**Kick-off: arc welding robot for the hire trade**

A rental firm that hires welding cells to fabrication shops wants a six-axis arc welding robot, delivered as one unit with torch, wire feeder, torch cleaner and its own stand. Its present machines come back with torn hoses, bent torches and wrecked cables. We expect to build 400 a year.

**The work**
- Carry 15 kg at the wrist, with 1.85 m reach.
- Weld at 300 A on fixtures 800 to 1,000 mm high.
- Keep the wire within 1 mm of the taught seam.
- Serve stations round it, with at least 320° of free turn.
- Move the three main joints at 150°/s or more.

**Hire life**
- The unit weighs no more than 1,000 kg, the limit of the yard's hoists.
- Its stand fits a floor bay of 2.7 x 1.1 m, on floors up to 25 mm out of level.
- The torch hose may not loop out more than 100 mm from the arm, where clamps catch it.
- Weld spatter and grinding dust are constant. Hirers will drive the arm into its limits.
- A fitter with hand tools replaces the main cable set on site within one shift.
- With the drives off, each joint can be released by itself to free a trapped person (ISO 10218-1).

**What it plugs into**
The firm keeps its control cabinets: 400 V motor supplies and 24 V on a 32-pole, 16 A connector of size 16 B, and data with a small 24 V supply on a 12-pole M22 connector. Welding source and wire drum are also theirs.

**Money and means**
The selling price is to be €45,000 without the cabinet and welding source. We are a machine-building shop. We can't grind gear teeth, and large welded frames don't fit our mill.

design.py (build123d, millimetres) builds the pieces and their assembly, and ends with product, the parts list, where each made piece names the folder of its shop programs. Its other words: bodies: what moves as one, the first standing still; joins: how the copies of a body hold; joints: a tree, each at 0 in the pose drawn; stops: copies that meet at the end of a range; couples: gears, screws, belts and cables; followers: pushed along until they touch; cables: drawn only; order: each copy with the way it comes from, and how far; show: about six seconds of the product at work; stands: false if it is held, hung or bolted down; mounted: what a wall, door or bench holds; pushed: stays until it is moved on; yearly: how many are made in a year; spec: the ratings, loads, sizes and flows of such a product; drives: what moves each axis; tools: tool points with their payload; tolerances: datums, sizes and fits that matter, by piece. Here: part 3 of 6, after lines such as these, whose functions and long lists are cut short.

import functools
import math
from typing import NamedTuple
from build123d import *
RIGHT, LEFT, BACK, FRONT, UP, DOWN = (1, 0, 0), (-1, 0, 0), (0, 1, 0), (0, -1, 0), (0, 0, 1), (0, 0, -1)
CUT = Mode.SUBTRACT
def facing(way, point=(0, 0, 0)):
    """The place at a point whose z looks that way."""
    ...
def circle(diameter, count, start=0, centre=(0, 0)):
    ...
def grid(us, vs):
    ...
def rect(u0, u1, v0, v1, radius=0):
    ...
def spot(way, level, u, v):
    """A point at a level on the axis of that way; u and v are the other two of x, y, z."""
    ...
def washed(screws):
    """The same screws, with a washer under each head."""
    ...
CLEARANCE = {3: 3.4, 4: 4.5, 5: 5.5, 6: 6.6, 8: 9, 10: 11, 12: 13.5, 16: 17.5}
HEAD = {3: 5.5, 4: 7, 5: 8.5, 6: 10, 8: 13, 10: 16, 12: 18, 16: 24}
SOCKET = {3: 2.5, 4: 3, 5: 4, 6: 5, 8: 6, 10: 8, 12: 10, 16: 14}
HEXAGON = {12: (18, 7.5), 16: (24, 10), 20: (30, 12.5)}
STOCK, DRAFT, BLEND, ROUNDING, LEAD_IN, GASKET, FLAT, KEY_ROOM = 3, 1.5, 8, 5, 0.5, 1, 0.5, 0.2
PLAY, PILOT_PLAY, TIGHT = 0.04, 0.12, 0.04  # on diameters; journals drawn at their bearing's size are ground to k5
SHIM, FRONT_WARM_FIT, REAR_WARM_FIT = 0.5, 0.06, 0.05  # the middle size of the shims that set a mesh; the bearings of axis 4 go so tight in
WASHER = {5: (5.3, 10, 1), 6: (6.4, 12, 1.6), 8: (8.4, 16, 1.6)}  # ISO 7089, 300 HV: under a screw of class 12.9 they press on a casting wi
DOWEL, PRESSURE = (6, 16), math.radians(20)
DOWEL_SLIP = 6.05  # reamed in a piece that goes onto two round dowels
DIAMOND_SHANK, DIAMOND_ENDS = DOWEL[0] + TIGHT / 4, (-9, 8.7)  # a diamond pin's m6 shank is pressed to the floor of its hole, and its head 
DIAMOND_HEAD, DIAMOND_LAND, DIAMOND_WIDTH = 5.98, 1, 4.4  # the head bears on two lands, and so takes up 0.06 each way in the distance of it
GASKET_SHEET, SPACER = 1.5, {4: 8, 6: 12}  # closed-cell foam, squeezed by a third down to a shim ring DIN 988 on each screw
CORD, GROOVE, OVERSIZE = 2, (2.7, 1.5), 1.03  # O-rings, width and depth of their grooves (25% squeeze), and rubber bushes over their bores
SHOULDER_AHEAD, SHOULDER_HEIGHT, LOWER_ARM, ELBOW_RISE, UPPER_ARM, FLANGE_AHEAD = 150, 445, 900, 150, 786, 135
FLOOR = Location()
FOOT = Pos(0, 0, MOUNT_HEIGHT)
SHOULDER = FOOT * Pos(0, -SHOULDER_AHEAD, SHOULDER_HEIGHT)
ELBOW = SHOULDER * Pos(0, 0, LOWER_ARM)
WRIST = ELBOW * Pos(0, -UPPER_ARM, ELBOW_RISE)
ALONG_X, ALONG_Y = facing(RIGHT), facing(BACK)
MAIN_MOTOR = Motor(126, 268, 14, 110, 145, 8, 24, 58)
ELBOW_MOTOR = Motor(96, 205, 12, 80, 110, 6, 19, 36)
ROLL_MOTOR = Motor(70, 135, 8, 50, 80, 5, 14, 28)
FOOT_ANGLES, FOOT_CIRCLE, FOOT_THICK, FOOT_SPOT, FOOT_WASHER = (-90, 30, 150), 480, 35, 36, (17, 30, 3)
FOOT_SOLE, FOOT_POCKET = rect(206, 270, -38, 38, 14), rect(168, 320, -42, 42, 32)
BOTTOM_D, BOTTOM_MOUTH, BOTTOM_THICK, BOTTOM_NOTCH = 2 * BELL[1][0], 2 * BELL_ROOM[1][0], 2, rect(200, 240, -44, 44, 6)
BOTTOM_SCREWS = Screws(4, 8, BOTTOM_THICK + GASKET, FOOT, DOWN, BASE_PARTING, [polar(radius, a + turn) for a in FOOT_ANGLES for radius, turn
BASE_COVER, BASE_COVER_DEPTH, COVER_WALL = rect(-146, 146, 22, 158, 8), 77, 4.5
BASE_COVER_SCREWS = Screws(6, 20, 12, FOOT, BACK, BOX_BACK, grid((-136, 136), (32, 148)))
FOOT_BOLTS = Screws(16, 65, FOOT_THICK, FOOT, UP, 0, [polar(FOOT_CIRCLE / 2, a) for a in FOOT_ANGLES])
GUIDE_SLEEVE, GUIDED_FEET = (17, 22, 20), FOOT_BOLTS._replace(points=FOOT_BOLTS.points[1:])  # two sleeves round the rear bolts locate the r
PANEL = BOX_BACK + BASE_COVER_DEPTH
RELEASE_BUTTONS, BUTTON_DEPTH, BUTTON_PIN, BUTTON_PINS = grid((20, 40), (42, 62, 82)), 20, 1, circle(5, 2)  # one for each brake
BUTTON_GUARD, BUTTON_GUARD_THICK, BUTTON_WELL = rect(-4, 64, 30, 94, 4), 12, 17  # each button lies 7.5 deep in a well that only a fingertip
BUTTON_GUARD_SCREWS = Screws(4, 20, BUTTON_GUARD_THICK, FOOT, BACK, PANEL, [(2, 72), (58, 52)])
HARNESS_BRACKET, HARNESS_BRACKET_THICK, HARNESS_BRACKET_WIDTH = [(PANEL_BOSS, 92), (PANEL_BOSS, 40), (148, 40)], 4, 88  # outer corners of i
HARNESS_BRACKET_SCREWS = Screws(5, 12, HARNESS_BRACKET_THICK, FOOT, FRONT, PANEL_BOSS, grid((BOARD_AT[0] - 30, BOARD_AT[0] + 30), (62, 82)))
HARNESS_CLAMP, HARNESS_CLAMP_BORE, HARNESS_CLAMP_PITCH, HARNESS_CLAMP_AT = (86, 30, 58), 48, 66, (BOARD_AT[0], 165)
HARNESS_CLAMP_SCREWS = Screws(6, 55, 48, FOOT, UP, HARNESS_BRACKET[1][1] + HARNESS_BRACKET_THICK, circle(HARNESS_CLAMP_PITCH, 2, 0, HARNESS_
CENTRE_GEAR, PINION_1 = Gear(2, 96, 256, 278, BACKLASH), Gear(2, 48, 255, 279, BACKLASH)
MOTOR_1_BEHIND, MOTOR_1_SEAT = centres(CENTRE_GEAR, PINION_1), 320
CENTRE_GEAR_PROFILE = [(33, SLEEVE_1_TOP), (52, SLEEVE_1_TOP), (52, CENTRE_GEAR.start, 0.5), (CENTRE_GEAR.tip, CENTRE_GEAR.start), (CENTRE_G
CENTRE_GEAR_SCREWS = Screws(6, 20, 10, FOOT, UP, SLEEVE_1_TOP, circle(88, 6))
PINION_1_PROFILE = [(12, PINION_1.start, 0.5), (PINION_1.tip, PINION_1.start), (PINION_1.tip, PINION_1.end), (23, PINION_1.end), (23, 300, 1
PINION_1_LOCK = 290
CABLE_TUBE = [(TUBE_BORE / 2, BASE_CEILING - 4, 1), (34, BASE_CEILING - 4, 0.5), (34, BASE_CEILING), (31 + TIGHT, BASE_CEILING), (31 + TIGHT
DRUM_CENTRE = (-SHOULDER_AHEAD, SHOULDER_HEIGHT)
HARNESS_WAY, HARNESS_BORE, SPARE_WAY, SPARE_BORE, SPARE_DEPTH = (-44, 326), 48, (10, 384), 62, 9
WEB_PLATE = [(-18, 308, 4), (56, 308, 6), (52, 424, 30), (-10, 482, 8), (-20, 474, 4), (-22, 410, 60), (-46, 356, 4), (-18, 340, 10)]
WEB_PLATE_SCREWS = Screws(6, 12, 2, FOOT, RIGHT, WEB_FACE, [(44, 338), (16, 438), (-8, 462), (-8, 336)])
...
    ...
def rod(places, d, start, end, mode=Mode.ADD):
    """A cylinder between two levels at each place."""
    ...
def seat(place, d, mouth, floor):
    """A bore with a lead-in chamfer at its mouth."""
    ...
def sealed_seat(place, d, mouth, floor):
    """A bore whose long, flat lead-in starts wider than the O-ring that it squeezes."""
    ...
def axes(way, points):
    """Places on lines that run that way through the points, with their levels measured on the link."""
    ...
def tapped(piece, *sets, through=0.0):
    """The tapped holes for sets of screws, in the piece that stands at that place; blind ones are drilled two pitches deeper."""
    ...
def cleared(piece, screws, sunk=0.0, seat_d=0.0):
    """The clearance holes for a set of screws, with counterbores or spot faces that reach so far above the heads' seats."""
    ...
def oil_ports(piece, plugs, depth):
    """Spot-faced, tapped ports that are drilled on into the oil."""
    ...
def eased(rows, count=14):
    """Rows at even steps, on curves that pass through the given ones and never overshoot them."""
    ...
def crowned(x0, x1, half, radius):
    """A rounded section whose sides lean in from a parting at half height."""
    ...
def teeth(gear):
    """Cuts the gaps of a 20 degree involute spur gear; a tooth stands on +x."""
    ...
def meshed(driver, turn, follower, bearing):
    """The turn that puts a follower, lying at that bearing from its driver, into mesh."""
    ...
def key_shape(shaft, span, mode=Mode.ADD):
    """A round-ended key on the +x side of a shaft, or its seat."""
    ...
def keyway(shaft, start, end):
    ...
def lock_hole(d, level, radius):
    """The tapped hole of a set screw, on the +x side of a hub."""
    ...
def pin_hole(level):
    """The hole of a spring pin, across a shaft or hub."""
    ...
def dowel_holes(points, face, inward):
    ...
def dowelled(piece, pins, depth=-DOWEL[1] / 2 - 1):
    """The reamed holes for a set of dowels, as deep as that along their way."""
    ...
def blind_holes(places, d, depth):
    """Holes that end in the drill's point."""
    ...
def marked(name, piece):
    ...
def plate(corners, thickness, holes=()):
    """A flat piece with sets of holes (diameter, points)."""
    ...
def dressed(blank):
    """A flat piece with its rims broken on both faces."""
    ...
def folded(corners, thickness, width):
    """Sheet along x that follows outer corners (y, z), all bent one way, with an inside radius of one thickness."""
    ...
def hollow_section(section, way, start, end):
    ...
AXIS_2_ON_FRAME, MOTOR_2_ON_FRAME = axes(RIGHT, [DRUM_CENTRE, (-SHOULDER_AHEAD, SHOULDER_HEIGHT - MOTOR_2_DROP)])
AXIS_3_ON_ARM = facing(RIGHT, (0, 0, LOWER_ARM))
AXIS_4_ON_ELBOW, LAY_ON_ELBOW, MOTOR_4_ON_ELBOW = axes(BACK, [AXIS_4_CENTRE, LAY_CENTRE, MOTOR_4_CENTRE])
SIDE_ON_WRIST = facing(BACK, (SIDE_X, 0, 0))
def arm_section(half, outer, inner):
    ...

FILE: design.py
@functools.cache
def lower_arm_skin():
    with BuildPart() as skin:
        loft([sketch(arm_section(*row), UP, level) for level, *row in ARM_ROWS])
        swell(RELIEF_2, ALONG_X, CUT)
        swell(RELIEF_3, AXIS_3_ON_ARM, CUT)
        swell(HUB_2, ALONG_X * Rot(Z=-90))
        swell(HUB_3, AXIS_3_ON_ARM * Rot(Z=90))
        pad(ARM_PAD, BACK, -80, ARM_PAD_FACE - 2, 5)
        pad(ARM_OVAL, RIGHT, -110, ARM_OVAL_HOLES.level, 8)
        for ledge, lug in BUFFER_LUGS:
            pad(lug, RIGHT, ledge, ledge + LUG_HEIGHT, DRAFT)
        for level in (*CLAMP_LEVELS, sum(CLAMP_LEVELS) / 2):
            pad(rect(-40, 40, level - 14, level + 14, 10), RIGHT, -220, CLAMP_FACE - 2, 8)
    return skin.part


@functools.cache
def lower_arm_room():
    with BuildPart() as room:
        loft([sketch(inset(arm_section(*row), ARM_WALL), UP, level) for level, *row in ARM_ROWS])
        rod(FLOOR, 600, 0, ARM_WALL, CUT)
        rod(ALONG_X, 256, ARM_SEAT_2 - HUB_PLATE - STOCK, -90, CUT)
        rod(ALONG_X, 426, LEDGE_2 - 22, -90, CUT)
        rod(AXIS_3_ON_ARM, 334, LEDGE_3 - 22, -90, CUT)
        rod(ALONG_X, CAP_2[0] + 16, HUB_2_FACE + CAP_2[1] + 2, -240, CUT)
        rod(AXIS_3_ON_ARM, CAP_3[0] + 36, HUB_3_FACE + CAP_3[1] + 2, -240, CUT)
        for level in CLAMP_LEVELS:
            pad(rect(-42, 42, level - 16, level + 16, 12), RIGHT, -222, -206, 15, mode=CUT)
        pad(inset(ARM_PAD, -2), BACK, -90, -73, 15, mode=CUT)
        rod(ALONG_X, CAP_2[0] - 10, ARM_SEAT_2 - HUB_PLATE - STOCK, -250)
        rod(AXIS_3_ON_ARM, CAP_3[0] - 10, ARM_SEAT_3 - HUB_3_PLATE - STOCK, -250)
        for place, screws, (recess, eye) in zip((ALONG_X, AXIS_3_ON_ARM), (ARM_2_SCREWS, ARM_3_SCREWS), HUB_EYES):
            inner, outer = screws.level - 5, screws.level - screws.grip + 8
            swell([(0, inner + 30), (recess / 2, inner + 30), (recess / 2, inner, 3), (eye / 2, inner), (eye / 2, outer), (recess / 2, outer, 3), (recess / 2, outer - 15), (0, outer - 15)], place)
        for level in WINDOW_LEVELS:
            pad(shifted(inset(WINDOW, STOCK), 0, level), RIGHT, -140, -90)
    return room.part


def buffer_seats():
    """The level and outline of each buffer's seat, one side of which is the flank of its lug."""
    centres = [place.position for screws in (BUFFER_2_SCREWS, BUFFER_3_SCREWS) for place in screws.places(seen_from=SHOULDER)]
    return [(x, shifted(BUFFER_SEAT, y, z)) for x, y, z in centres]


def make_lower_arm():
    with BuildPart() as arm:
        add(lower_arm_skin())
        add(lower_arm_room(), mode=CUT)
        for place, level, carrier, hub, face, cap, floor in ((ALONG_X, ARM_SEAT_2, CARRIER_2, 206, HUB_2_FACE, CAP_2, HUB_PLATE), (AXIS_3_ON_ARM, ARM_SEAT_3, CARRIER_3, 140, HUB_3_FACE, CAP_3, HUB_3_PLATE)):
            rod(place, hub, level + 3, level + 10, CUT)
            seat(place, carrier, level + 3, level)
            rod(place, cap[0] + 24, face, face - 20, CUT)
            seat(place, cap[0], face, face + cap[1])
            rod(place, cap[0] - 6, face, level - floor, CUT)
        for ledge, corners in buffer_seats():
            pad(corners, RIGHT, ledge, ledge + BUFFER_THICK, mode=CUT)
        pad(inset(ARM_PAD, -5), BACK, ARM_PAD_FACE, ARM_PAD_FACE - 5, mode=CUT)
        pad(rect(-50, 50, 150, 700), RIGHT, CLAMP_FACE, CLAMP_FACE - 5, mode=CUT)
        for level, face in zip(WINDOW_LEVELS, WINDOW_SEATS):
            pad(shifted(inset(WINDOW, -CAP_RIM - 1), 0, level), RIGHT, face, -100, mode=CUT)
            pad(shifted(WINDOW, 0, level), RIGHT, face, face - CAP_DEPTH - 1, mode=CUT)
        cleared(SHOULDER, ARM_2_SCREWS)
        cleared(SHOULDER, ARM_3_SCREWS)
        for pins, thickness in zip(HUB_DOWELS, (HUB_PLATE, HUB_3_PLATE)):
            dowelled(SHOULDER, pins, thickness)
        tapped(SHOULDER, BUFFER_2_SCREWS, BUFFER_3_SCREWS, ARM_CLAMP_SCREWS, ARM_PAD_HOLES, ARM_OVAL_HOLES, ARM_EARTH)
        marked("Lower arm", SHOULDER)
    return arm.part


@functools.cache
def elbow_housing_skin():
    with BuildPart() as ear:
        pad(EAR, RIGHT, EAR_LEFT - 10, EAR_RIGHT + 10)
        pad(EAR_DRAFT, UP, -150, 150, mode=Mode.INTERSECT)
    with BuildPart() as skin:
        pad(GEARBOX, BACK, SEAM, GEARBOX_FACE - STOCK, DRAFT)
        loft([sketch(rect(*row), BACK, level) for level, *row in APRON_ROWS], ruled=True)
        fillet([edge for edge in skin.edges(Select.NEW) if edge.center().Y < SEAM - 1], ROUNDING)
        pad(KEEL, BACK, SEAM, APRON_FACE, DRAFT)
        pad(shifted(MOTOR_4_PAD, *MOTOR_4_CENTRE), BACK, SEAM, MOTOR_4_SEAT + STOCK, 5)
        add(ear.part)
        swell([(0, SEAM), (51, SEAM), (49.5, REAR_BOSS_FACE + STOCK), (0, REAR_BOSS_FACE + STOCK)], AXIS_4_ON_ELBOW)
        for place in axes(BACK, FLUTES):
            swell([(0, GEARBOX_FACE - 5), (9.5, GEARBOX_FACE - 5), (8.5, FLUTE_END), (0, FLUTE_END)], place, CUT)
    return skin.part


@functools.cache
def elbow_housing_room():
    with BuildPart() as room:
        pad(GEAR_ROOM, BACK, GEARBOX_FACE - STOCK, GEARBOX_FLOOR - 1, DRAFT, 5)
    return room.part


def make_elbow_housing():
    with BuildPart() as housing:
        add(elbow_housing_skin())
        add(elbow_housing_room(), mode=CUT)
        swell(EAR_ROOM, ALONG_X, CUT)
        pad(inset(GEARBOX, -10), BACK, GEARBOX_FACE, GEARBOX_FACE - 10, mode=CUT)
        pad(inset(EAR, -5), RIGHT, EAR_LEFT, EAR_LEFT - 10, mode=CUT)
        sealed_seat(ALONG_X, CASE_3, EAR_LEFT, -72)
        seat(ALONG_X, ELBOW_MOTOR.spigot, MOTOR_3_WALL, EAR_RIGHT)
        pad(MOTOR_3_SPOT, RIGHT, EAR_RIGHT, EAR_RIGHT + 8, mode=CUT)
        rod(AXIS_4_ON_ELBOW, 104, REAR_BOSS_FACE, REAR_BOSS_FACE + 10, CUT)
        seat(AXIS_4_ON_ELBOW, SEAL_56[1], REAR_BOSS_FACE, REAR_BOSS_FACE - SEAL_56[2])
        rod(AXIS_4_ON_ELBOW, PRELOAD_NUT[1] + 3, REAR_BOSS_FACE, PRELOAD_FACE, CUT)
        seat(AXIS_4_ON_ELBOW, REAR_BEARING[1] - REAR_WARM_FIT, PRELOAD_FACE, REAR_BEARING_SEAT)
        rod(AXIS_4_ON_ELBOW, REAR_BEARING[1] - 5, REAR_BOSS_FACE, GEARBOX_FLOOR - 2, CUT)
        seat(LAY_ON_ELBOW, LAY_BEARING[1], GEARBOX_FLOOR - 1, GEARBOX_FLOOR + LAY_BEARING[2])
        rod(LAY_ON_ELBOW, LAY_BEARING[1] - 5, GEARBOX_FLOOR, GEARBOX_FLOOR + LAY_BEARING[2] + 1, CUT)
        pad(shifted(inset(MOTOR_4_PAD, -1), *MOTOR_4_CENTRE), BACK, MOTOR_4_SEAT, MOTOR_4_SEAT + 10, mode=CUT)
        pad(rect(10, 130, -110, -50), UP, KEEL_FACE, KEEL_FACE - 10, mode=CUT)
        oil_ports(ELBOW, ELBOW_PLUGS, 26)
        seat(MOTOR_4_ON_ELBOW, ROLL_MOTOR.spigot + MOTOR_4_FLOAT, MOTOR_4_SEAT, MOTOR_4_SEAT - 5)
        rod(MOTOR_4_ON_ELBOW, PINION_4_WAY, SEAM, GEARBOX_FLOOR - 5, CUT)
        rod(axes(BACK, HARNESS_INLETS), INLET_BORE, SEAM, -105, CUT)
        dowel_holes(GEAR_COVER_DOWELS, GEARBOX_FACE, 1)
        dowelled(ELBOW, STOP_BLOCK_DOWELS)
        rod([screws.places(seen_from=ELBOW)[0] for screws in SIDE_PADS], SIDE_PAD_D, 0, 15, CUT)
        tapped(ELBOW, CASE_3_SCREWS, MOTOR_3_SCREWS, MOTOR_4_SCREWS, GEAR_COVER_SCREWS, LAMP_SCREW, ELBOW_COVER_SCREWS, STOP_BLOCK_SCREWS, KEEL_SCREWS, INLET_SCREWS, JUNCTION_SCREWS, ELBOW_CLAMP_SCREWS, ELBOW_EARTH, *SIDE_PADS)
        marked("Elbow housing", ELBOW)
    return housing.part


def elbow_cover_body(wall):
    with BuildPart(mode=Mode.PRIVATE) as body:
        loft([sketch(inset(ELBOW_COVER_MOUTH, wall), BACK, SEAM - STOCK), sketch(inset(ELBOW_COVER_END, wall), BACK, ELBOW_COVER_BACK - 1.5 * wall)], ruled=True)
        fillet(body.faces().sort_by(Axis.Y)[-1].edges(), 8 - wall)
    return body.part


@functools.cache
def elbow_cover_skin():
    with BuildPart() as skin:
        add(elbow_cover_body(0))
        for cove in ELBOW_COVES:
            pad(cove, BACK, ELBOW_COVER_BACK + 5, SEAM + ELBOW_COVER_SCREWS.grip + 2, 1, mode=CUT)
    return skin.part


@functools.cache
def elbow_cover_room():
    with BuildPart() as room:
        add(elbow_cover_body(COVER_WALL))
        for cove in ELBOW_COVES:
            pad(inset(cove, -COVER_WALL), BACK, ELBOW_COVER_BACK + 5, SEAM - 10, 1, mode=CUT)
        pad([(SEAM - 10, -53), (52, -50, 6), (52, 50, 6), (SEAM - 10, 53)], RIGHT, -44, -24)  # passes over the motor of axis 3: the cover keeps spatter off, and what lies under it is sealed itself
    return room.part

def make_elbow_cover():
    with BuildPart() as cover:
        add(elbow_cover_skin())
        add(elbow_cover_room(), mode=CUT)
        pad(rect(-60, 200, -130, 160), BACK, SEAM + GASKET, SEAM - 10, mode=CUT)
        pad(rect(LAMP_NOTCH - 3, LAMP_NOTCH + 3, 130, 150), BACK, SEAM, SEAM + 7, mode=CUT)
        cleared(ELBOW, ELBOW_COVER_SCREWS, 3)
    return cover.part


@functools.cache
def gear_cover_skin():
    with BuildPart() as skin:
        pad(inset(GEARBOX, 3), BACK, GEARBOX_FACE + STOCK, GEARBOX_FACE - GEAR_COVER_THICK, DRAFT, 2)
        pad(CHAMBER, BACK, GEARBOX_FACE, CHAMBER_FACE - STOCK, DRAFT)
    return skin.part


@functools.cache
def gear_cover_room():
    with BuildPart() as room:
        pad(inset(CHAMBER, 6), BACK, CHAMBER_FACE - STOCK, CHAMBER_FLOOR, DRAFT)
        for place in axes(BACK, LID_SCREWS.points + GUIDE_SCREWS.points):
            swell([(0, CHAMBER_FACE - 5), (7, CHAMBER_FACE - 5), (9, CHAMBER_FLOOR + 2), (0, CHAMBER_FLOOR + 2)], place, CUT)
        swell([(0, GEAR_COVER_BOSS), (60, GEAR_COVER_BOSS), (62, CHAMBER_FLOOR + 2), (0, CHAMBER_FLOOR + 2)], AXIS_4_ON_ELBOW, CUT)
    return room.part


def make_gear_cover():
    with BuildPart() as cover:
        add(gear_cover_skin())
        add(gear_cover_room(), mode=CUT)
        for level, beyond in ((GEARBOX_FACE, 10), (CHAMBER_FACE, -10)):
            pad(inset(GEARBOX, -10), BACK, level, level + beyond, mode=CUT)
        seat(AXIS_4_ON_ELBOW, FRONT_BEARING[1] - FRONT_WARM_FIT, GEAR_COVER_BOSS + SEAL_90[2], FRONT_BEARING_SEAT + FRONT_BEARING[2])
        rod(AXIS_4_ON_ELBOW, FRONT_BEARING[1] - 5, GEARBOX_FACE, GEAR_COVER_BOSS, CUT)
        seat(AXIS_4_ON_ELBOW, SEAL_90[1], GEAR_COVER_BOSS, GEAR_COVER_BOSS + SEAL_90[2])
        seat(LAY_ON_ELBOW, LAY_BEARING[1], GEARBOX_FACE, GEARBOX_FACE - LAY_BEARING[2])
        rod(LAY_ON_ELBOW, LAY_BEARING[1] - 5, GEARBOX_FACE, GEARBOX_FACE - LAY_BEARING[2] - 1, CUT)
        rod(Pos(*CHAMBER_INLET), CHAMBER_INLET_BORE, 0, 30, CUT)  # the wrist's harness comes in from below, its small motor plugs first
        dowel_holes(GEAR_COVER_DOWELS, GEARBOX_FACE, -1)
        cleared(ELBOW, GEAR_COVER_SCREWS)
        cleared(ELBOW, LAMP_SCREW)
        tapped(ELBOW, LID_SCREWS, GUIDE_SCREWS)
        marked("Gear cover", ELBOW)
    return cover.part


def forearm_section(inner, half, radius):
    rim = FOREARM_SEAM + STOCK
    lean = (rim - inner) * math.tan(math.radians(1))
    return [(inner, lean - half, radius), (rim, -half), (rim, half), (inner, half - lean, radius)]


@functools.cache
def forearm_skin():
    with BuildPart() as scoop:
        pad(HOSE_SCOOP, BACK, 200, RING_FACE)
        split(bisect_by=Plane((0, RING_FACE - 2.5, 0), z_dir=(-math.tan(math.radians(1)), -1, 0)))
    with BuildPart() as skin:
        loft([sketch(forearm_section(*row), BACK, level) for level, *row in eased(FOREARM_ROWS, 22)])
        fillet(skin.faces().sort_by(Axis.Y)[-1].edges().sort_by(Axis.X)[:-1], ROUNDING + STOCK)
        add(scoop.part, mode=CUT)
        pad(FOREARM_FLANGE, BACK, WRIST_JOINT - STOCK, WRIST_JOINT + 26)
        pad(FOREARM_LIP, RIGHT, FOREARM_SEAM + STOCK, 112, 5)
    return skin.part


@functools.cache
def forearm_room():
    with BuildPart() as room:
        pad(FOREARM_ROOM, UP, -FOREARM_ROOM_HALF, FOREARM_ROOM_HALF)
        rod(ALONG_Y, FOREARM_BORE, RING_SCREWS.level + STOCK + 2, FOREARM_END + 30)
        rod(axes(RIGHT, FOREARM_COVER_SCREWS.points[2:]), 14, 102, FOREARM_SEAM + STOCK, CUT)
        swell([(0, 0), (7, 0), (9, -10), (0, -10)], CLIP_SCREW.places(seen_from=WRIST)[0], CUT)
    return room.part


def make_forearm():
    with BuildPart() as arm:
        add(forearm_skin())
        add(forearm_room(), mode=CUT)
        pad(rect(100, 560, -80, 80), RIGHT, FOREARM_SEAM, FOREARM_SEAM + 10, mode=CUT)
        pad(rect(40, 140, -80, 80), BACK, WRIST_JOINT, WRIST_JOINT - 10, mode=CUT)
        pad(rect(-80, 140, -80, 80), BACK, FOREARM_END, FOREARM_END + 10, mode=CUT)
        rod(ALONG_Y, FOREARM_RECESS[0], FOREARM_END, FOREARM_END - FOREARM_RECESS[1], CUT)
        rod(ALONG_Y, SHAFT_4_FLANGE, RING_SCREWS.level + STOCK + 2, RING_SCREWS.level, CUT)
        rod(ALONG_Y, HOSE_BORE, RING_FACE - 5, RING_SCREWS.level, CUT)
        dowel_holes(WRIST_DOWELS, WRIST_JOINT, 1)
        cleared(WRIST, RING_SCREWS, 5, 18)
        tapped(WRIST, washed(WRIST_SCREWS), FOREARM_COVER_SCREWS, CLIP_SCREW)
        dowelled(WRIST, RING_DOWEL, DOWEL[1] / 2 + 1)
        marked("Forearm", WRIST)
    return arm.part


def forearm_cover_body(wall):
    with BuildPart(mode=Mode.PRIVATE) as body:
        pad(inset(FOREARM_COVER, wall), RIGHT, FOREARM_SEAM - STOCK, FOREARM_COVER_TOP - wall, DRAFT, 18 - wall)
        split(bisect_by=Plane((FOREARM_SEAM, WRIST_JOINT + GASKET - STOCK - wall, 0), z_dir=(-math.tan(math.radians(DRAFT)), 1, 0)))
    return body.part


@functools.cache
def forearm_cover_skin():
    seat_level = FOREARM_SEAM + FOREARM_COVER_SCREWS.grip + 1
    with BuildPart() as skin:
        add(forearm_cover_body(0))
        pad(MOTOR_BULGE, RIGHT, FOREARM_COVER_TOP - 1, FOREARM_COVER_TOP + 4, 30)
        for y, z in FOREARM_COVER_SCREWS.points[:2]:
            pad(shifted(rect(-10, 13, -6, 6, 3), y, z), RIGHT, FOREARM_SEAM - STOCK, seat_level, DRAFT)
    return skin.part


@functools.cache
def forearm_cover_room():
    with BuildPart() as room:
        add(forearm_cover_body(COVER_WALL))
        pad(inset(MOTOR_BULGE, 3), RIGHT, FOREARM_COVER_TOP - COVER_WALL - 1, FOREARM_COVER_TOP - 1, 30)
        for y, z in FOREARM_COVER_SCREWS.points[2:]:
            pad(shifted(rect(-9, 9, -20, 20, 8), y, z + math.copysign(11, z)), RIGHT, FOREARM_COVER_TOP, FOREARM_SEAM - 5, DRAFT, mode=CUT)
    return room.part


def make_forearm_cover():
    with BuildPart() as cover:
        add(forearm_cover_skin())
        add(forearm_cover_room(), mode=CUT)
        pad(rect(100, 560, -80, 80), RIGHT, FOREARM_SEAM, FOREARM_SEAM - 10, mode=CUT)
        pad(rect(100, 180, -80, 80), BACK, WRIST_JOINT + GASKET, WRIST_JOINT - 10, mode=CUT)
        cleared(WRIST, FOREARM_COVER_SCREWS, 30)
    return cover.part


@functools.cache
def wrist_housing_skin():
    with BuildPart() as skin:
        loft([sketch(crowned(*row), BACK, level) for level, *row in eased(WRIST_ROWS, 18)])
        swell(WRIST_DRUM, ALONG_X)
        for side in (-1, 1):
            pad(TILT_BOSS, UP, 0, side * TILT_BOSS_HALF, DRAFT)
    return skin.part


def make_wrist_housing():
    with BuildPart() as housing:
        add(wrist_housing_skin())
        pad(rect(40, 180, -80, 80), BACK, WRIST_JOINT, WRIST_JOINT + 10, mode=CUT)
        rod(ALONG_X, 114, WRIST_FACE, WRIST_FACE - 10, CUT)
        rod(ALONG_X, 114, WRIST_END, WRIST_END + 10, CUT)
        seat(ALONG_X, CROSSED_ROLLER[1], WRIST_FACE, HUB_5_END)
        seat(ALONG_X, CROSSED_ROLLER[1], WRIST_END, HUB_5_END + 3)
        rod(ALONG_X, CROSSED_ROLLER[1] - 9, WRIST_FACE, WRIST_END, CUT)
        for place in axes(BACK, WRIST_MOTOR_CENTRES):
            seat(place, PINION_BEARING[1], WRIST_JOINT, PINION_SEATS[0] - PINION_SHIM[2])
            rod(place, PINION_WAY, WRIST_JOINT, 14, CUT)
        pad(rect(66, 116, -40, 40), RIGHT, TILT_BUFFER_SCREWS.level, TILT_BUFFER_SCREWS.level - 10, mode=CUT)
        dowel_holes(WRIST_DOWELS, WRIST_JOINT, -1)
        for pocket, floor in WRIST_POCKETS:
            pad(pocket, UP, floor, 2 * floor, mode=CUT)
        cleared(WRIST, WRIST_SCREWS)
        tapped(WRIST, RING_5_SCREWS, WRIST_COVER_SCREWS, WRIST_MOTOR_SCREWS, PINION_CAP_SCREWS, TILT_BUFFER_SCREWS, WRIST_EARTH)
        marked("Wrist housing", WRIST)
    return housing.part


@functools.cache
def tilt_bracket_skin():
    with BuildPart() as flange:
        pad(TILT_PLATE, BACK, BARREL_JOINT - STOCK, TILT_PLATE_BACK + STOCK)
        pad(TILT_PLATE_DRAFT, RIGHT, -80, 80, mode=Mode.INTERSECT)
    with BuildPart() as skin:
        swell(TILT_DOME, ALONG_X)
        loft([sketch(crowned(*row), BACK, level) for level, *row in TILT_BRIDGE])
        add(flange.part)
    return skin.part


def make_tilt_bracket():
    with BuildPart() as bracket:
        add(tilt_bracket_skin())
        pad(rect(-70, 90, -70, 70), BACK, BARREL_JOINT, BARREL_JOINT - 10, mode=CUT)
        rod(ALONG_X, 114, TILT_OUTER, TILT_OUTER + 10, CUT)
        rod(ALONG_X, 78, TILT_INNER, TILT_INNER - 10, CUT)
        seat(ALONG_X, SEAL_70[0], TILT_OUTER, HUB_5_FACE)
        seat(ALONG_X, BEVEL_CAP[0], TILT_INNER, TILT_INNER + BEVEL_CAP[1])
        rod(ALONG_X, BEVEL_CAP[0] - 2, TILT_INNER, TILT_FLOOR, CUT)
        rod(ALONG_X, BEVEL_WAY, TILT_FLOOR, HUB_5_FACE, CUT)
        seat(ALONG_Y, SEAL_55[1], BARREL_JOINT, BARREL_JOINT + SEAL_55[2])
        rod(ALONG_Y, SEAL_55[0] + 2, BARREL_JOINT, TILT_PLATE_BACK + STOCK, CUT)
        seat(SIDE_ON_WRIST, BEVEL_BEARING[1], BARREL_JOINT, SIDE_SEATS[0])
        rod(SIDE_ON_WRIST, BEVEL_BEARING[1] - 4, BARREL_JOINT, -25, CUT)
        dowel_holes(BARREL_DOWELS, BARREL_JOINT, 1)
        cleared(WRIST, TILT_SCREWS)
        dowelled(WRIST, TILT_DOWELS._replace(d=DOWEL_SLIP), TILT_SCREWS.grip)
        cleared(WRIST, BARREL_SCREWS, 3, WASHER[BARREL_SCREWS.d][1] + 1)
        marked("Tilt bracket", WRIST)
    return bracket.part


@functools.cache
def barrel_skin():
    with BuildPart() as skin:
        swell(BARREL, ALONG_Y)
        pad(TILT_PLATE, BACK, BARREL_JOINT + STOCK, BARREL_LUGS, 2, 4)
    return skin.part


def make_barrel():
    bearing_floor = BARREL_FACE + CROSSED_ROLLER[2]
    with BuildPart() as barrel:
        add(barrel_skin())
        for level, beyond in ((BARREL_JOINT, 10), (BARREL_FACE, -10)):
            rod(ALONG_Y, 160, level, level + beyond, CUT)
        seat(ALONG_Y, CROSSED_ROLLER[1], BARREL_FACE, bearing_floor)
        rod(ALONG_Y, CROSSED_ROLLER[1] - 9, BARREL_FACE, bearing_floor + 2, CUT)
        rod(ALONG_Y, 71, BARREL_FACE, BARREL_JOINT, CUT)
        rod(ALONG_Y, 2 * FLANGE_WHEEL.tip + 3, BARREL_JOINT, SIDE_PINION.start - 1, CUT)
        rod(SIDE_ON_WRIST, 2 * SIDE_PINION.tip + 4, BARREL_JOINT, SIDE_PINION.start - 1, CUT)
        seat(SIDE_ON_WRIST, SIDE_BEARING[1] - TIGHT / 4, SIDE_PINION.start - 1, SIDE_SEATS[1] - SHIM)
        dowel_holes(BARREL_DOWELS, BARREL_JOINT, -1)
        tapped(WRIST, washed(BARREL_SCREWS), RING_6_SCREWS)
        marked("Barrel", WRIST)
    return barrel.part


# ---------------------------------------------------------------- Shafts, gears and other turned pieces

AXIS_2, AXIS_3, AXIS_4, AXIS_5, AXIS_6 = SHOULDER * ALONG_X, ELBOW * ALONG_X, ELBOW * AXIS_4_ON_ELBOW, WRIST * ALONG_X, WRIST * ALONG_Y * Rot(Z=180)
LAY_TURN = meshed(ROLL_WHEEL, 0, LAY_PINION, -LAY_ANGLE)
LAY_AXIS, SIDE_AXIS = ELBOW * LAY_ON_ELBOW * Rot(Z=LAY_TURN), WRIST * SIDE_ON_WRIST * Rot(Z=180)
DRIVE_1 = FOOT * Pos(0, MOTOR_1_BEHIND) * Rot(Z=meshed(CENTRE_GEAR, 0, PINION_1, 90))
DRIVE_2 = FOOT * MOTOR_2_ON_FRAME
DRIVE_4 = ELBOW * MOTOR_4_ON_ELBOW * Rot(Z=meshed(LAY_WHEEL, LAY_TURN, PINION_4, -MOTOR_4_ANGLE))
WRIST_DRIVES = [WRIST * place for place in axes(BACK, WRIST_MOTOR_CENTRES)]
BEVEL_PLACES = [WRIST * facing(RIGHT, (SIDE_X, 0, 0)), SIDE_AXIS * Rot(X=180)]
SEAL_RINGS = [WRIST * facing(LEFT, (WRIST_FACE, 0, 0)), WRIST * facing(FRONT, (0, BARREL_FACE, 0))]


def lathe_piece(profile):
    with BuildPart() as piece:
        turned(profile)
    return piece.part


def make_cable_tube():
    return lathe_piece(CABLE_TUBE)


def make_centre_gear():
    with BuildPart() as gear:
        turned(CENTRE_GEAR_PROFILE)
        cleared(FOOT, CENTRE_GEAR_SCREWS)
        teeth(CENTRE_GEAR)
    return gear.part


def make_turn_pinion():
    with BuildPart() as gear:
        turned(PINION_1_PROFILE)
        keyway(MAIN_MOTOR.shaft, PINION_1.start, MOTOR_1_SEAT)
        lock_hole(6, PINION_1_LOCK, 24)
        teeth(PINION_1)
    return gear.part


def make_stop_pin():
    with BuildPart() as pin:
        turned(STOP_PIN)
        rod(ALONG_Y, PIVOT_EYE, -PIN_RADIUS - 1, PIN_RADIUS + 1, CUT)
    return pin.part


def make_hollow_shaft():
    with BuildPart() as shaft:
        turned(SHAFT_4)
        key_shape(70, SHAFT_4_KEY, CUT)
        tapped(AXIS_4, RING_SCREWS, through=16)
        dowelled(AXIS_4, RING_DOWEL, -16)
    return shaft.part


def keyed_wheel(profile, gear):
    levels = [corner[1] for corner in profile]
    with BuildPart() as wheel:
        turned(profile)
        keyway(2 * profile[0][0], min(levels), max(levels))
        teeth(gear)
    return wheel.part


def make_roll_wheel():
    return keyed_wheel(ROLL_WHEEL_PROFILE, ROLL_WHEEL)


def make_lay_wheel():
    return keyed_wheel(LAY_WHEEL_PROFILE, LAY_WHEEL)


def make_flange_wheel():
    return keyed_wheel(FLANGE_WHEEL_PROFILE, FLANGE_WHEEL)


def make_layshaft():
    with BuildPart() as shaft:
        turned(LAY_SHAFT)
        key_shape(15, LAY_KEY, CUT)
        teeth(LAY_PINION)
    return shaft.part


def make_roll_pinion():
    with BuildPart() as gear:
        turned(PINION_4_PROFILE)
        lock_hole(5, PINION_4_LOCK, 14)
        teeth(PINION_4)
    return gear.part


def make_seal_ring():
    with BuildPart() as ring:
        turned(SEAL_RING)
        cleared(SEAL_RINGS[0], RING_5_SCREWS, 5, 6)
    return ring.part


def make_wrist_cover():
    with BuildPart() as cover:
        turned(WRIST_COVER)
        cleared(AXIS_5, WRIST_COVER_SCREWS, 5, 6)
    return cover.part


def make_pinion_cap():
    with BuildPart() as cap:
        turned(PINION_CAP)
        pad(PINION_CAP_OUTLINE, UP, PINION_SEATS[1], WRIST_MOTOR_SEAT, mode=Mode.INTERSECT)
        cleared(WRIST_DRIVES[0], WRIST_MOTOR_SCREWS)
        cleared(WRIST_DRIVES[0], PINION_CAP_SCREWS)
    return cap.part


def make_tilt_hub():
    with BuildPart() as hub:
        turned(TILT_HUB)
        tapped(AXIS_5, washed(TILT_SCREWS), HYPOID_SCREWS)
        dowelled(AXIS_5, TILT_DOWELS)
    return hub.part


def make_cross_shaft():
    with BuildPart() as shaft:
        turned(CROSS_SHAFT)
        key_shape(CROSS_BEARING[0], RING_6_KEY, CUT)
        pin_hole(SIDE_X + BEVEL_LOCK)
    return shaft.part


def make_side_shaft():
    with BuildPart() as shaft:
        turned(SIDE_SHAFT)
        pin_hole(-BEVEL_LOCK)
        teeth(SIDE_PINION)
    return shaft.part


def flange_dowel_place():
    return AXIS_6.inverse() * WRIST * axes(BACK, [FLANGE_DOWEL])[0]


def make_tool_flange():
    with BuildPart() as flange:
        turned(TOOL_FLANGE)
        key_shape(56, FLANGE_KEY, CUT)
        tapped(AXIS_6, ADAPTER_SCREWS, through=10)
        rod(flange_dowel_place(), DOWEL[0], -FLANGE_AHEAD, -FLANGE_AHEAD + 10, CUT)
    return flange.part


def make_lid_bush():
    return lathe_piece(LID_BUSH)


def make_hose_bush():
    return lathe_piece(HOSE_BUSH)

def make_torch_adapter():
    with BuildPart() as adapter:
        turned(ADAPTER)
        cleared(AXIS_6, ADAPTER_SCREWS, 10)
        cleared(AXIS_6, TORCH_SCREWS, 9)
        dowelled(AXIS_6, TORCH_DOWEL, DOWEL[1] / 2 + 1)
        marked("Torch adapter", AXIS_6)
        rod(flange_dowel_place(), DOWEL[0] + 0.1, -FLANGE_AHEAD, -FLANGE_AHEAD - 10, CUT)
    return adapter.part


# ---------------------------------------------------------------- Stops, caps, gaskets and sheet metal

STOP_BLOCK_PLACE = ELBOW * facing(LEFT, (EAR_LEFT, 0, 0)) * Rot(Z=-STOP_ANGLE)
LAMP_PLACE = ELBOW * Pos(spot(FRONT, GEARBOX_FACE - LAMP_SCREW.grip, *LAMP_SCREW.points[0])) * Rot(Z=180)
HARNESS_BRACKET_PLACE = FOOT * Pos(HARNESS_CLAMP_AT[0], 0)


def make_stop_block():
    with BuildPart() as block:
        pad(STOP_BLOCK_OUTLINE, UP, 0, STOP_BLOCK_HEIGHT)
        cleared(STOP_BLOCK_PLACE, STOP_BLOCK_SCREWS, 12)
        dowelled(STOP_BLOCK_PLACE, STOP_BLOCK_DOWELS._replace(d=DOWEL_SLIP), DOWEL[1] / 2 + 1)
    return block.part


def make_button_guard():
    with BuildPart() as guard:
        pad(BUTTON_GUARD, BACK, PANEL, PANEL + BUTTON_GUARD_THICK)
        rod(axes(BACK, RELEASE_BUTTONS), BUTTON_WELL, PANEL, PANEL + BUTTON_GUARD_THICK, CUT)
        cleared(FOOT, BUTTON_GUARD_SCREWS)
    return guard.part


def rubber_block(corners, height, screws, places):
    sleeve, flange, thickness, bite = BUFFER_SLEEVE
    with BuildPart() as buffer:
        pad(corners, UP, 0, height, 1, 2)
        rod(places, sleeve / OVERSIZE, 0, height, CUT)
        rod(places, flange + 1, screws.grip - thickness + bite, height, CUT)
    return buffer.part


def make_buffer():
    return rubber_block(BUFFER, BUFFER_THICK, BUFFER_2_SCREWS, FLOOR)


def make_tilt_buffer():
    return rubber_block(TILT_BUFFER, TILT_BUFFER_THICK, TILT_BUFFER_SCREWS, axes(UP, TILT_BUFFER_SCREWS.points))


def make_window_cap():
    with BuildPart() as cap:
        pad(inset(WINDOW, -CAP_RIM), UP, 0, 4, 3, 1)
        pad(WINDOW, UP, 0, -CAP_DEPTH)
        loft([sketch(inset(WINDOW, -CAP_BARB), UP, -CAP_BARB_DEPTH), sketch(WINDOW, UP, -CAP_DEPTH)], ruled=True)
        pad(inset(WINDOW, CAP_WALL), UP, -CAP_DEPTH, 4 - CAP_WALL, 1, mode=CUT)
    return cap.part


def gasket(corners, screws, lug, *gaps):
    with BuildPart() as seal:
        with BuildSketch():
            add(sketch(corners))
            add(sketch(inset(corners, COVER_WALL + 3)), mode=CUT)
            with Locations(*screws.points):
                Circle(lug)
                Circle(SPACER[screws.d] / 2, mode=CUT)
            add(sketch(corners), mode=Mode.INTERSECT)
            for gap in gaps:
                add(sketch(gap), mode=CUT)
        extrude(amount=GASKET_SHEET, dir=UP)
    return seal.part


def make_base_gasket():
    return gasket(BASE_COVER, BASE_COVER_SCREWS, 13)


def make_elbow_gasket():
    return gasket(ELBOW_COVER_MOUTH, ELBOW_COVER_SCREWS, 13, rect(-44, -24, -53, 53))


def make_forearm_gasket():
    with BuildPart() as seal:
        with BuildSketch():
            add(sketch(FOREARM_GASKET))
            for x in (0, -2 * COVER_WALL):
                add(sketch(shifted(inset(FOREARM_GASKET, COVER_WALL), x, 0)), mode=CUT)
        extrude(amount=GASKET_SHEET, dir=UP)
    return seal.part


def make_bottom_plate():
    with BuildPart() as bottom:
        with BuildSketch():
            Circle(BOTTOM_D / 2)
            add([Rot(Z=a) * sketch(BOTTOM_NOTCH) for a in FOOT_ANGLES], mode=CUT)
            with Locations(*BOTTOM_SCREWS.points):
                Circle(CLEARANCE[BOTTOM_SCREWS.d] / 2, mode=CUT)
        extrude(amount=BOTTOM_THICK, dir=UP)
    return bottom.part


def make_bottom_gasket():
    with BuildPart() as seal:
        with BuildSketch():
            Circle(BOTTOM_D / 2)
            Circle(BOTTOM_MOUTH / 2, mode=CUT)
            add([Rot(Z=a) * sketch(inset(FOOT_POCKET, -8)) for a in FOOT_ANGLES])
            Circle(BOTTOM_D / 2, mode=Mode.INTERSECT)
            add([Rot(Z=a) * sketch(BOTTOM_NOTCH) for a in FOOT_ANGLES], mode=CUT)
            with Locations(*BOTTOM_SCREWS.points):
                Circle(SPACER[BOTTOM_SCREWS.d] / 2, mode=CUT)
        extrude(amount=GASKET_SHEET, dir=UP)
    return seal.part


def make_web_plate():
    return plate(WEB_PLATE, WEB_PLATE_SCREWS.grip, [(CLEARANCE[6], WEB_PLATE_SCREWS.points), (SPARE_BORE - 2, [SPARE_WAY])])


def ring_plate(size, thickness, screws):
    with BuildPart() as washer:
        with BuildSketch():
            Circle(size[1] / 2)
            Circle(size[0] / 2, mode=CUT)
            with Locations(*screws.points):
                Circle(CLEARANCE[screws.d] / 2, mode=CUT)
        extrude(amount=thickness)
    return washer.part


def make_shared_washer():
    return ring_plate(SHARED_WASHER, WASHER_THICK, ARM_2_SCREWS)


def make_elbow_washer():
    return ring_plate(ELBOW_WASHER, WASHER_THICK, ARM_3_SCREWS)


def make_tilt_shim():
    return ring_plate(TILT_SHIM, SHIM, HYPOID_SCREWS)


def make_chamber_lid():
    return plate(inset(CHAMBER, 1.5), CHAMBER_LID, [(CLEARANCE[6], LID_SCREWS.points + GUIDE_SCREWS.points), (LID_BORE, [AXIS_4_CENTRE])])


def make_harness_guide():
    return plate(HARNESS_GUIDE, CHAMBER_LID, [(CLEARANCE[6], GUIDE_SCREWS.points + TIE_HOLES)])


def make_inlet_plate():
    return plate(INLET_PLATE, INLET_SCREWS.grip, [(CLEARANCE[6], INLET_SCREWS.points), (INLET_BORE, HARNESS_INLETS)])


def make_harness_bracket():
    with BuildPart() as bracket:
        folded(HARNESS_BRACKET, HARNESS_BRACKET_THICK, HARNESS_BRACKET_WIDTH)
        cleared(HARNESS_BRACKET_PLACE, HARNESS_BRACKET_SCREWS)
        tapped(HARNESS_BRACKET_PLACE, HARNESS_CLAMP_SCREWS, through=HARNESS_BRACKET_THICK)
    return bracket.part


def make_lamp_bracket():
    with BuildPart() as bracket:
        folded(LAMP_BRACKET, LAMP_BRACKET_THICK, LAMP_BRACKET_WIDTH)
        rod(ALONG_Y, CLEARANCE[8], -5, 5, CUT)
        rod(Pos(0, -LAMP_BEHIND, LAMP_BRACKET[1][1]), 12.5, -5, 5, CUT)
    return bracket.part


def make_feeder_cheek():
    with BuildPart() as cheek:
        add(plate(CHEEK, BRACKET_THICK, [(9, CHEEK_HOLES), (CHEEK_SCREWS.d, CHEEK_SCREWS.points)]))
        pad(CHEEK_SLOT, UP, 0, BRACKET_THICK, mode=CUT)
    return dressed(cheek.part)


def make_feeder_tongue():
    return plate(TONGUE, KEEL_SCREWS.grip, [(CLEARANCE[8], KEEL_SCREWS.points)])


def make_feeder_shelf():
    with BuildPart() as shelf:
        add(plate(SHELF, BRACKET_THICK, [(CLEARANCE[6], FEEDER_SCREWS.points)]))
        pad(SHELF_WINDOW, UP, 0, BRACKET_THICK, mode=CUT)
    return shelf.part


def make_union_plate():
    return plate(UNION_PLATE, BRACKET_THICK, [(14, UNIONS)])


def make_conduit_arm():
    with BuildPart() as arm:
        with BuildSketch():
            with Locations(DRUM_CENTRE):
                Circle(CONDUIT_RING[1] / 2)
                Circle(CONDUIT_RING[0] / 2, mode=CUT)
            add(sketch(CONDUIT_ARM))
            for screws in (CONDUIT_ARM_SCREWS, HOLDER_SCREWS[0]):
                with Locations(*screws.points):
                    Circle(CLEARANCE[screws.d] / 2, mode=CUT)
        extrude(amount=CONDUIT_ARM_SCREWS.grip, dir=UP)
    return dressed(arm.part)


def make_conduit_post():
    with BuildPart() as post:
        add(plate(CONDUIT_POST, HOLDER_SCREWS[1].grip, [(CLEARANCE[6], HOLDER_SCREWS[1].points + COUPLING_SCREWS.points)]))
        pad(CONDUIT_POST_WINDOW, UP, 0, HOLDER_SCREWS[1].grip, mode=CUT)
    return post.part


def make_conduit_foot():
    return plate(CONDUIT_FOOT, CONDUIT_FOOT_SCREWS.grip, [(CLEARANCE[8], CONDUIT_FOOT_SCREWS.points)])


# ---------------------------------------------------------------- Skid, pedestal and service arm

BEAM_LINE = SKID_HALF - BEAM[0] / 2
SKID_FOOT_PLACES = [STAND * Pos(x, side * SKID_HALF) * Rot(Z=90 + 90 * side) for side in (-1, 1) for x in SKID_FEET]
SERVICE_ARM = STAND * Pos(0, 0, PORT_HEIGHT)


def make_skid_beam():
    with BuildPart() as beam:
        hollow_section(BEAM, RIGHT, *SKID_ENDS)
    return beam.part


def make_cross_beam():
    with BuildPart() as beam:
        hollow_section(BEAM, RIGHT, BEAM[0] - SKID_HALF, SKID_HALF - BEAM[0])
    return beam.part


def make_beam_cap():
    width, height, _ = BEAM
    return plate(inset(rect(-width / 2, width / 2, -height / 2, height / 2, 14), 2), DECK_THICK, [(5, [(0, 15 - height / 2)])])  # the hole vents the beam for welding


def make_skid_rail():
    with BuildPart() as rail:
        pad(rect(*RAIL_ENDS, -BEAM[0] / 2, BEAM[0] / 2, 2), UP, SKID_TOP, SKID_TOP + PLATE)
        tapped(STAND * Pos(0, BEAM_LINE), PEDESTAL_BOLTS, through=PLATE)
    return dressed(rail.part)


def make_skid_deck():
    half = SKID_HALF - BEAM[0]
    return dressed(plate(rect(*SKID_ENDS, -half, half, 2), DECK_THICK))


def make_skid_foot():
    return plate(SKID_FOOT, SKID_FOOT_THICK, [(LEVELLING_BOLT.d, LEVELLING_BOLT.points), (20, ANCHOR_HOLES)])


def make_skid_gusset():
    return plate(SKID_GUSSET, WALL)


def make_pedestal_foot():
    return dressed(plate(rect(-SKID_HALF, SKID_HALF, -SKID_HALF, SKID_HALF, 15), PLATE, [(FLOOR_PORT, [(0, 0)]), (CLEARANCE[16], PEDESTAL_BOLTS.points)]))


def make_pedestal_top():
    with BuildPart() as top:
        add(plate(rect(-TOP_HALF, TOP_HALF, -TOP_HALF, TOP_HALF, 15), PLATE, [(TOP_PORT, [(0, 0)])]))
        tapped(STAND * Pos(0, 0, COLUMN_TOP), FOOT_BOLTS, through=PLATE)
        blind_holes(GUIDED_FEET.places(seen_from=STAND * Pos(0, 0, COLUMN_TOP)), GUIDE_SLEEVE[1], GUIDE_SLEEVE[2] / 2)
    return dressed(top.part)


def wing():
    return [(WING_REACH, COLUMN_FOOT), (WING_REACH, COLUMN_FOOT + WING_TOE), (COLUMN_HALF, COLUMN_FOOT + WING_HEIGHT)]


def make_pedestal_face():
    side = [*wing(), (COLUMN_HALF, COLUMN_TOP)]
    with BuildPart() as wall:
        add(plate(side + [(-x, z) for x, z in side[::-1]], WALL, [(PORT_D, [(0, PORT_HEIGHT)]), (SERVICE_BOLTS.d, PORT_POINTS)]))
        pad(BOLT_NOTCH, UP, 0, WALL, mode=CUT)
    return dressed(wall.part)


def make_pedestal_side():
    with BuildPart() as wall:
        add(plate(rect(WALL - COLUMN_HALF, COLUMN_HALF - WALL, COLUMN_FOOT, COLUMN_TOP), WALL, [(PORT_D, [(0, PORT_HEIGHT)]), (SERVICE_BOLTS.d, PORT_POINTS)]))
        pad(SIDE_WINDOW, UP, 0, WALL, mode=CUT)
    return wall.part


def make_pedestal_gusset():
    return dressed(plate([(COLUMN_HALF, COLUMN_FOOT), *wing()[:2], (COLUMN_HALF + WALL, COLUMN_FOOT + WING_HEIGHT - 25), (COLUMN_HALF, COLUMN_FOOT + WING_HEIGHT - 25)], WALL))


def make_service_flange():
    return plate(SERVICE_FLANGE, WALL, [(PORT_D, [(0, PORT_HEIGHT)]), (CLEARANCE[SERVICE_BOLTS.d], PORT_POINTS)])


def make_service_arm():
    with BuildPart() as arm:
        hollow_section(SERVICE_BEAM, RIGHT, SERVICE_END, -SIDE_HALF - WALL)
        tapped(SERVICE_ARM, CLEANER_SCREWS, TRAY_SCREWS, GAUGE_SCREWS, through=SERVICE_BEAM[2])
    return arm.part


def make_hook_post():
    with BuildPart() as post:
        hollow_section(POST, UP, SERVICE_TOP, POST_TOP)
        rod(axes(BACK, POST_HOLES), CLEARANCE[6], -POST[1] / 2, 0, CUT)
    return dressed(post.part)


def make_cable_hook():
    return plate(HOOK, WALL)


def make_spatter_tray():
    with BuildPart() as tray:
        folded(TRAY, TRAY_THICK, TRAY_WIDTH)
        cleared(STAND * Pos(CLEANER_X, -BEAM[0] / 2, TRAY_FLOOR), TRAY_SCREWS)
    return tray.part


def make_gauge_plate():
    return plate(GAUGE, GAUGE_SCREWS.grip, [(CLEARANCE[6], GAUGE_SCREWS.points), (18, GAUGE_SLOTS)])


# ---------------------------------------------------------------- Bought parts

def hexagon(across, start, end, mode=Mode.ADD):
    pad(circle(across / math.cos(math.radians(30)), 6), UP, start, end, mode=mode)


@functools.cache
def make_socket_screw(d, length):
    with BuildPart() as screw:
        turned([(0, -length), (d / 2, -length, d / 14), (d / 2, 0), (HEAD[d] / 2, 0), (HEAD[d] / 2, d, d / 10), (0, d)])
        hexagon(SOCKET[d], 0.45 * d, d, CUT)
    return screw.part


@functools.cache
def make_button_screw(d, length):
    with BuildPart() as screw:
        swell([(0, -length), (0.4 * d, -length), (d / 2, 0.12 * d - length), (d / 2, 0), (0.95 * d, 0), (0.95 * d, 0.08 * d), (0.75 * d, 0.42 * d, d), (0.38 * d, 0.55 * d), (0, 0.55 * d)])
        hexagon(0.6 * d, 0.15 * d, d, CUT)
    return screw.part


@functools.cache
def make_hexagon_bolt(d, length):
    with BuildPart() as bolt:
        turned([(0, -length), (d / 2, -length, d / 14), (d / 2, 0), (0, 0)])
        hexagon(HEXAGON[d][0], 0, HEXAGON[d][1])
    return bolt.part


@functools.cache
def make_set_screw(d, length):
    with BuildPart() as screw:
        turned([(0, -length), (d / 2, -length, d / 6), (d / 2, 0), (0, 0)])
        hexagon(d / 2, -length / 2, 0, CUT)
    return screw.part


@functools.cache
def make_oil_plug(d, length):
    with BuildPart() as plug:
        turned([(0, -length), (d / 2, -length, 1), (d / 2, 0), (d / 2 + 2.5, 0), (d / 2 + 2.5, 3, 0.5), (0, 3)])
        hexagon(6, -4, 3, CUT)
    return plug.part


def fitted(*sets, make=make_socket_screw):
    return [place * make(s.d, s.length) for s in sets for place in s.places(s.grip)]


def locking(place, level, tip, d, length):
    """A set screw whose tip bears on a key or flat at that radius."""
    return place * facing(RIGHT, (tip + length, 0, level)) * make_set_screw(d, length)


def make_key(shaft, span):
    with BuildPart() as key:
        key_shape(shaft, span)
    return key.part


@functools.cache
def make_ring(bore, outside, width, edge=0.3):
    return lathe_piece([(bore / 2, 0), (outside / 2, 0, edge), (outside / 2, width, edge), (bore / 2, width)])


@functools.cache
def make_o_ring(bore):
    with BuildPart() as ring:
        Torus((bore + CORD) / 2, CORD / 2)
    return ring.part


def make_diamond_pin():
    """A round shank below the joint, and above it a head whose lands lie on x."""
    shank, head, (foot, tip) = DIAMOND_SHANK / 2, DIAMOND_HEAD / 2, DIAMOND_ENDS
    flank = [(head, DIAMOND_LAND / 2), (0, DIAMOND_WIDTH / 2), (-head, DIAMOND_LAND / 2), (-DOWEL[0], DOWEL[0]), (DOWEL[0], DOWEL[0])]
    with BuildPart() as pin:
        turned([(0, foot), (shank, foot, LEAD_IN), (shank, 0), (head, 0), (head, tip, LEAD_IN), (0, tip)])
        for side in (-1, 1):
            pad([(u, side * v) for u, v in flank], UP, 0, tip, mode=CUT)
    return pin.part


def make_spring_pin(length):
    with BuildPart() as pin:
        add(make_ring(SPRING_PIN_D - 2 * SPRING_PIN_WALL, SPRING_PIN_D, length))
        pad(rect(-SPRING_PIN_SLOT / 2, SPRING_PIN_SLOT / 2, -SPRING_PIN_D, 0), UP, 0, length, mode=CUT)
    return pin.part


def make_circlip():
    inner = CIRCLIP_GROOVE / 2
    with BuildPart() as ring:
        with BuildSketch():
            with Locations((0, 0.2 * CIRCLIP_BACK)):
                Circle(inner + 0.8 * CIRCLIP_BACK)
            add(sketch(rect(-8, 8, -CIRCLIP_GROOVE, 0)))
            Circle(inner + CIRCLIP_LUG, mode=Mode.INTERSECT)
            Circle(inner, mode=CUT)
            add(sketch(rect(-3, 3, -CIRCLIP_GROOVE, 0)), mode=CUT)
            with Locations(*grid((-5.5, 5.5), (-inner - 4,))):
                Circle(1.25, mode=CUT)  # for the pliers
        extrude(amount=CIRCLIP_THICK, dir=UP)
    return ring.part


def make_buffer_sleeve(screws):
    (sleeve, flange, thickness, _), bore, length = BUFFER_SLEEVE, CLEARANCE[screws.d] / 2, screws.grip
    return lathe_piece([(bore, 0), (sleeve / 2, 0, 0.3), (sleeve / 2, length - thickness), (flange / 2, length - thickness), (flange / 2, length), (bore, length)])


def race(bearing):
    return bearing[0] + 0.38 * (bearing[1] - bearing[0])


def ball_row(bearing, gap):
    radius, width = race(bearing) / 2 + gap, bearing[2]
    ridge = [(radius, 0.3 * width), (radius + 0.2 * width, 0.5 * width), (radius, 0.7 * width)]
    return [(radius, 0), *(ridge if bearing in (PINION_BEARING, FRONT_BEARING, REAR_BEARING) else []), (radius, width)]


def make_inner_ring(bearing):
    bore, _, width = bearing
    return lathe_piece([(bore / 2, 0), *ball_row(bearing, 0), (bore / 2, width)])


def make_outer_ring(bearing):
    _, outside, width = bearing
    return lathe_piece([(outside / 2, 0, 0.3), (outside / 2, width, 0.3), *ball_row(bearing, 0.05)[::-1]])


def make_crossed_roller_bearing_outer_ring():
    p, h, c = CROSSED_ROLLER_BEARING_PITCH / 2, CROSSED_ROLLER_BEARING_ROLLER * 0.707, CROSSED_ROLLER_BEARING_B / 2
    with BuildPart() as ring:
        with BuildSketch(Plane.XZ):
            with BuildLine():  # the V is the rollers' track
                Polyline((p + 0.25, 0), (CROSSED_ROLLER_BEARING_OD / 2, 0), (CROSSED_ROLLER_BEARING_OD / 2, CROSSED_ROLLER_BEARING_B), (p + 0.25, CROSSED_ROLLER_BEARING_B), (p + 0.25, c + h), (p + 0.25 + h, c), (p + 0.25, c - h), close=True)
            make_face()
        revolve(axis=Axis.Z)
        chamfer(ring.edges().filter_by(GeomType.CIRCLE).group_by(SortBy.RADIUS)[-1], CROSSED_ROLLER_BEARING_B * 0.05)
        with BuildSketch(Plane.XZ):
            with Locations((CROSSED_ROLLER_BEARING_SEAM / 2, c)):
                Rectangle(0.8, CROSSED_ROLLER_BEARING_B * 0.04)
        revolve(axis=Axis.Z, mode=Mode.SUBTRACT)
    return ring.part
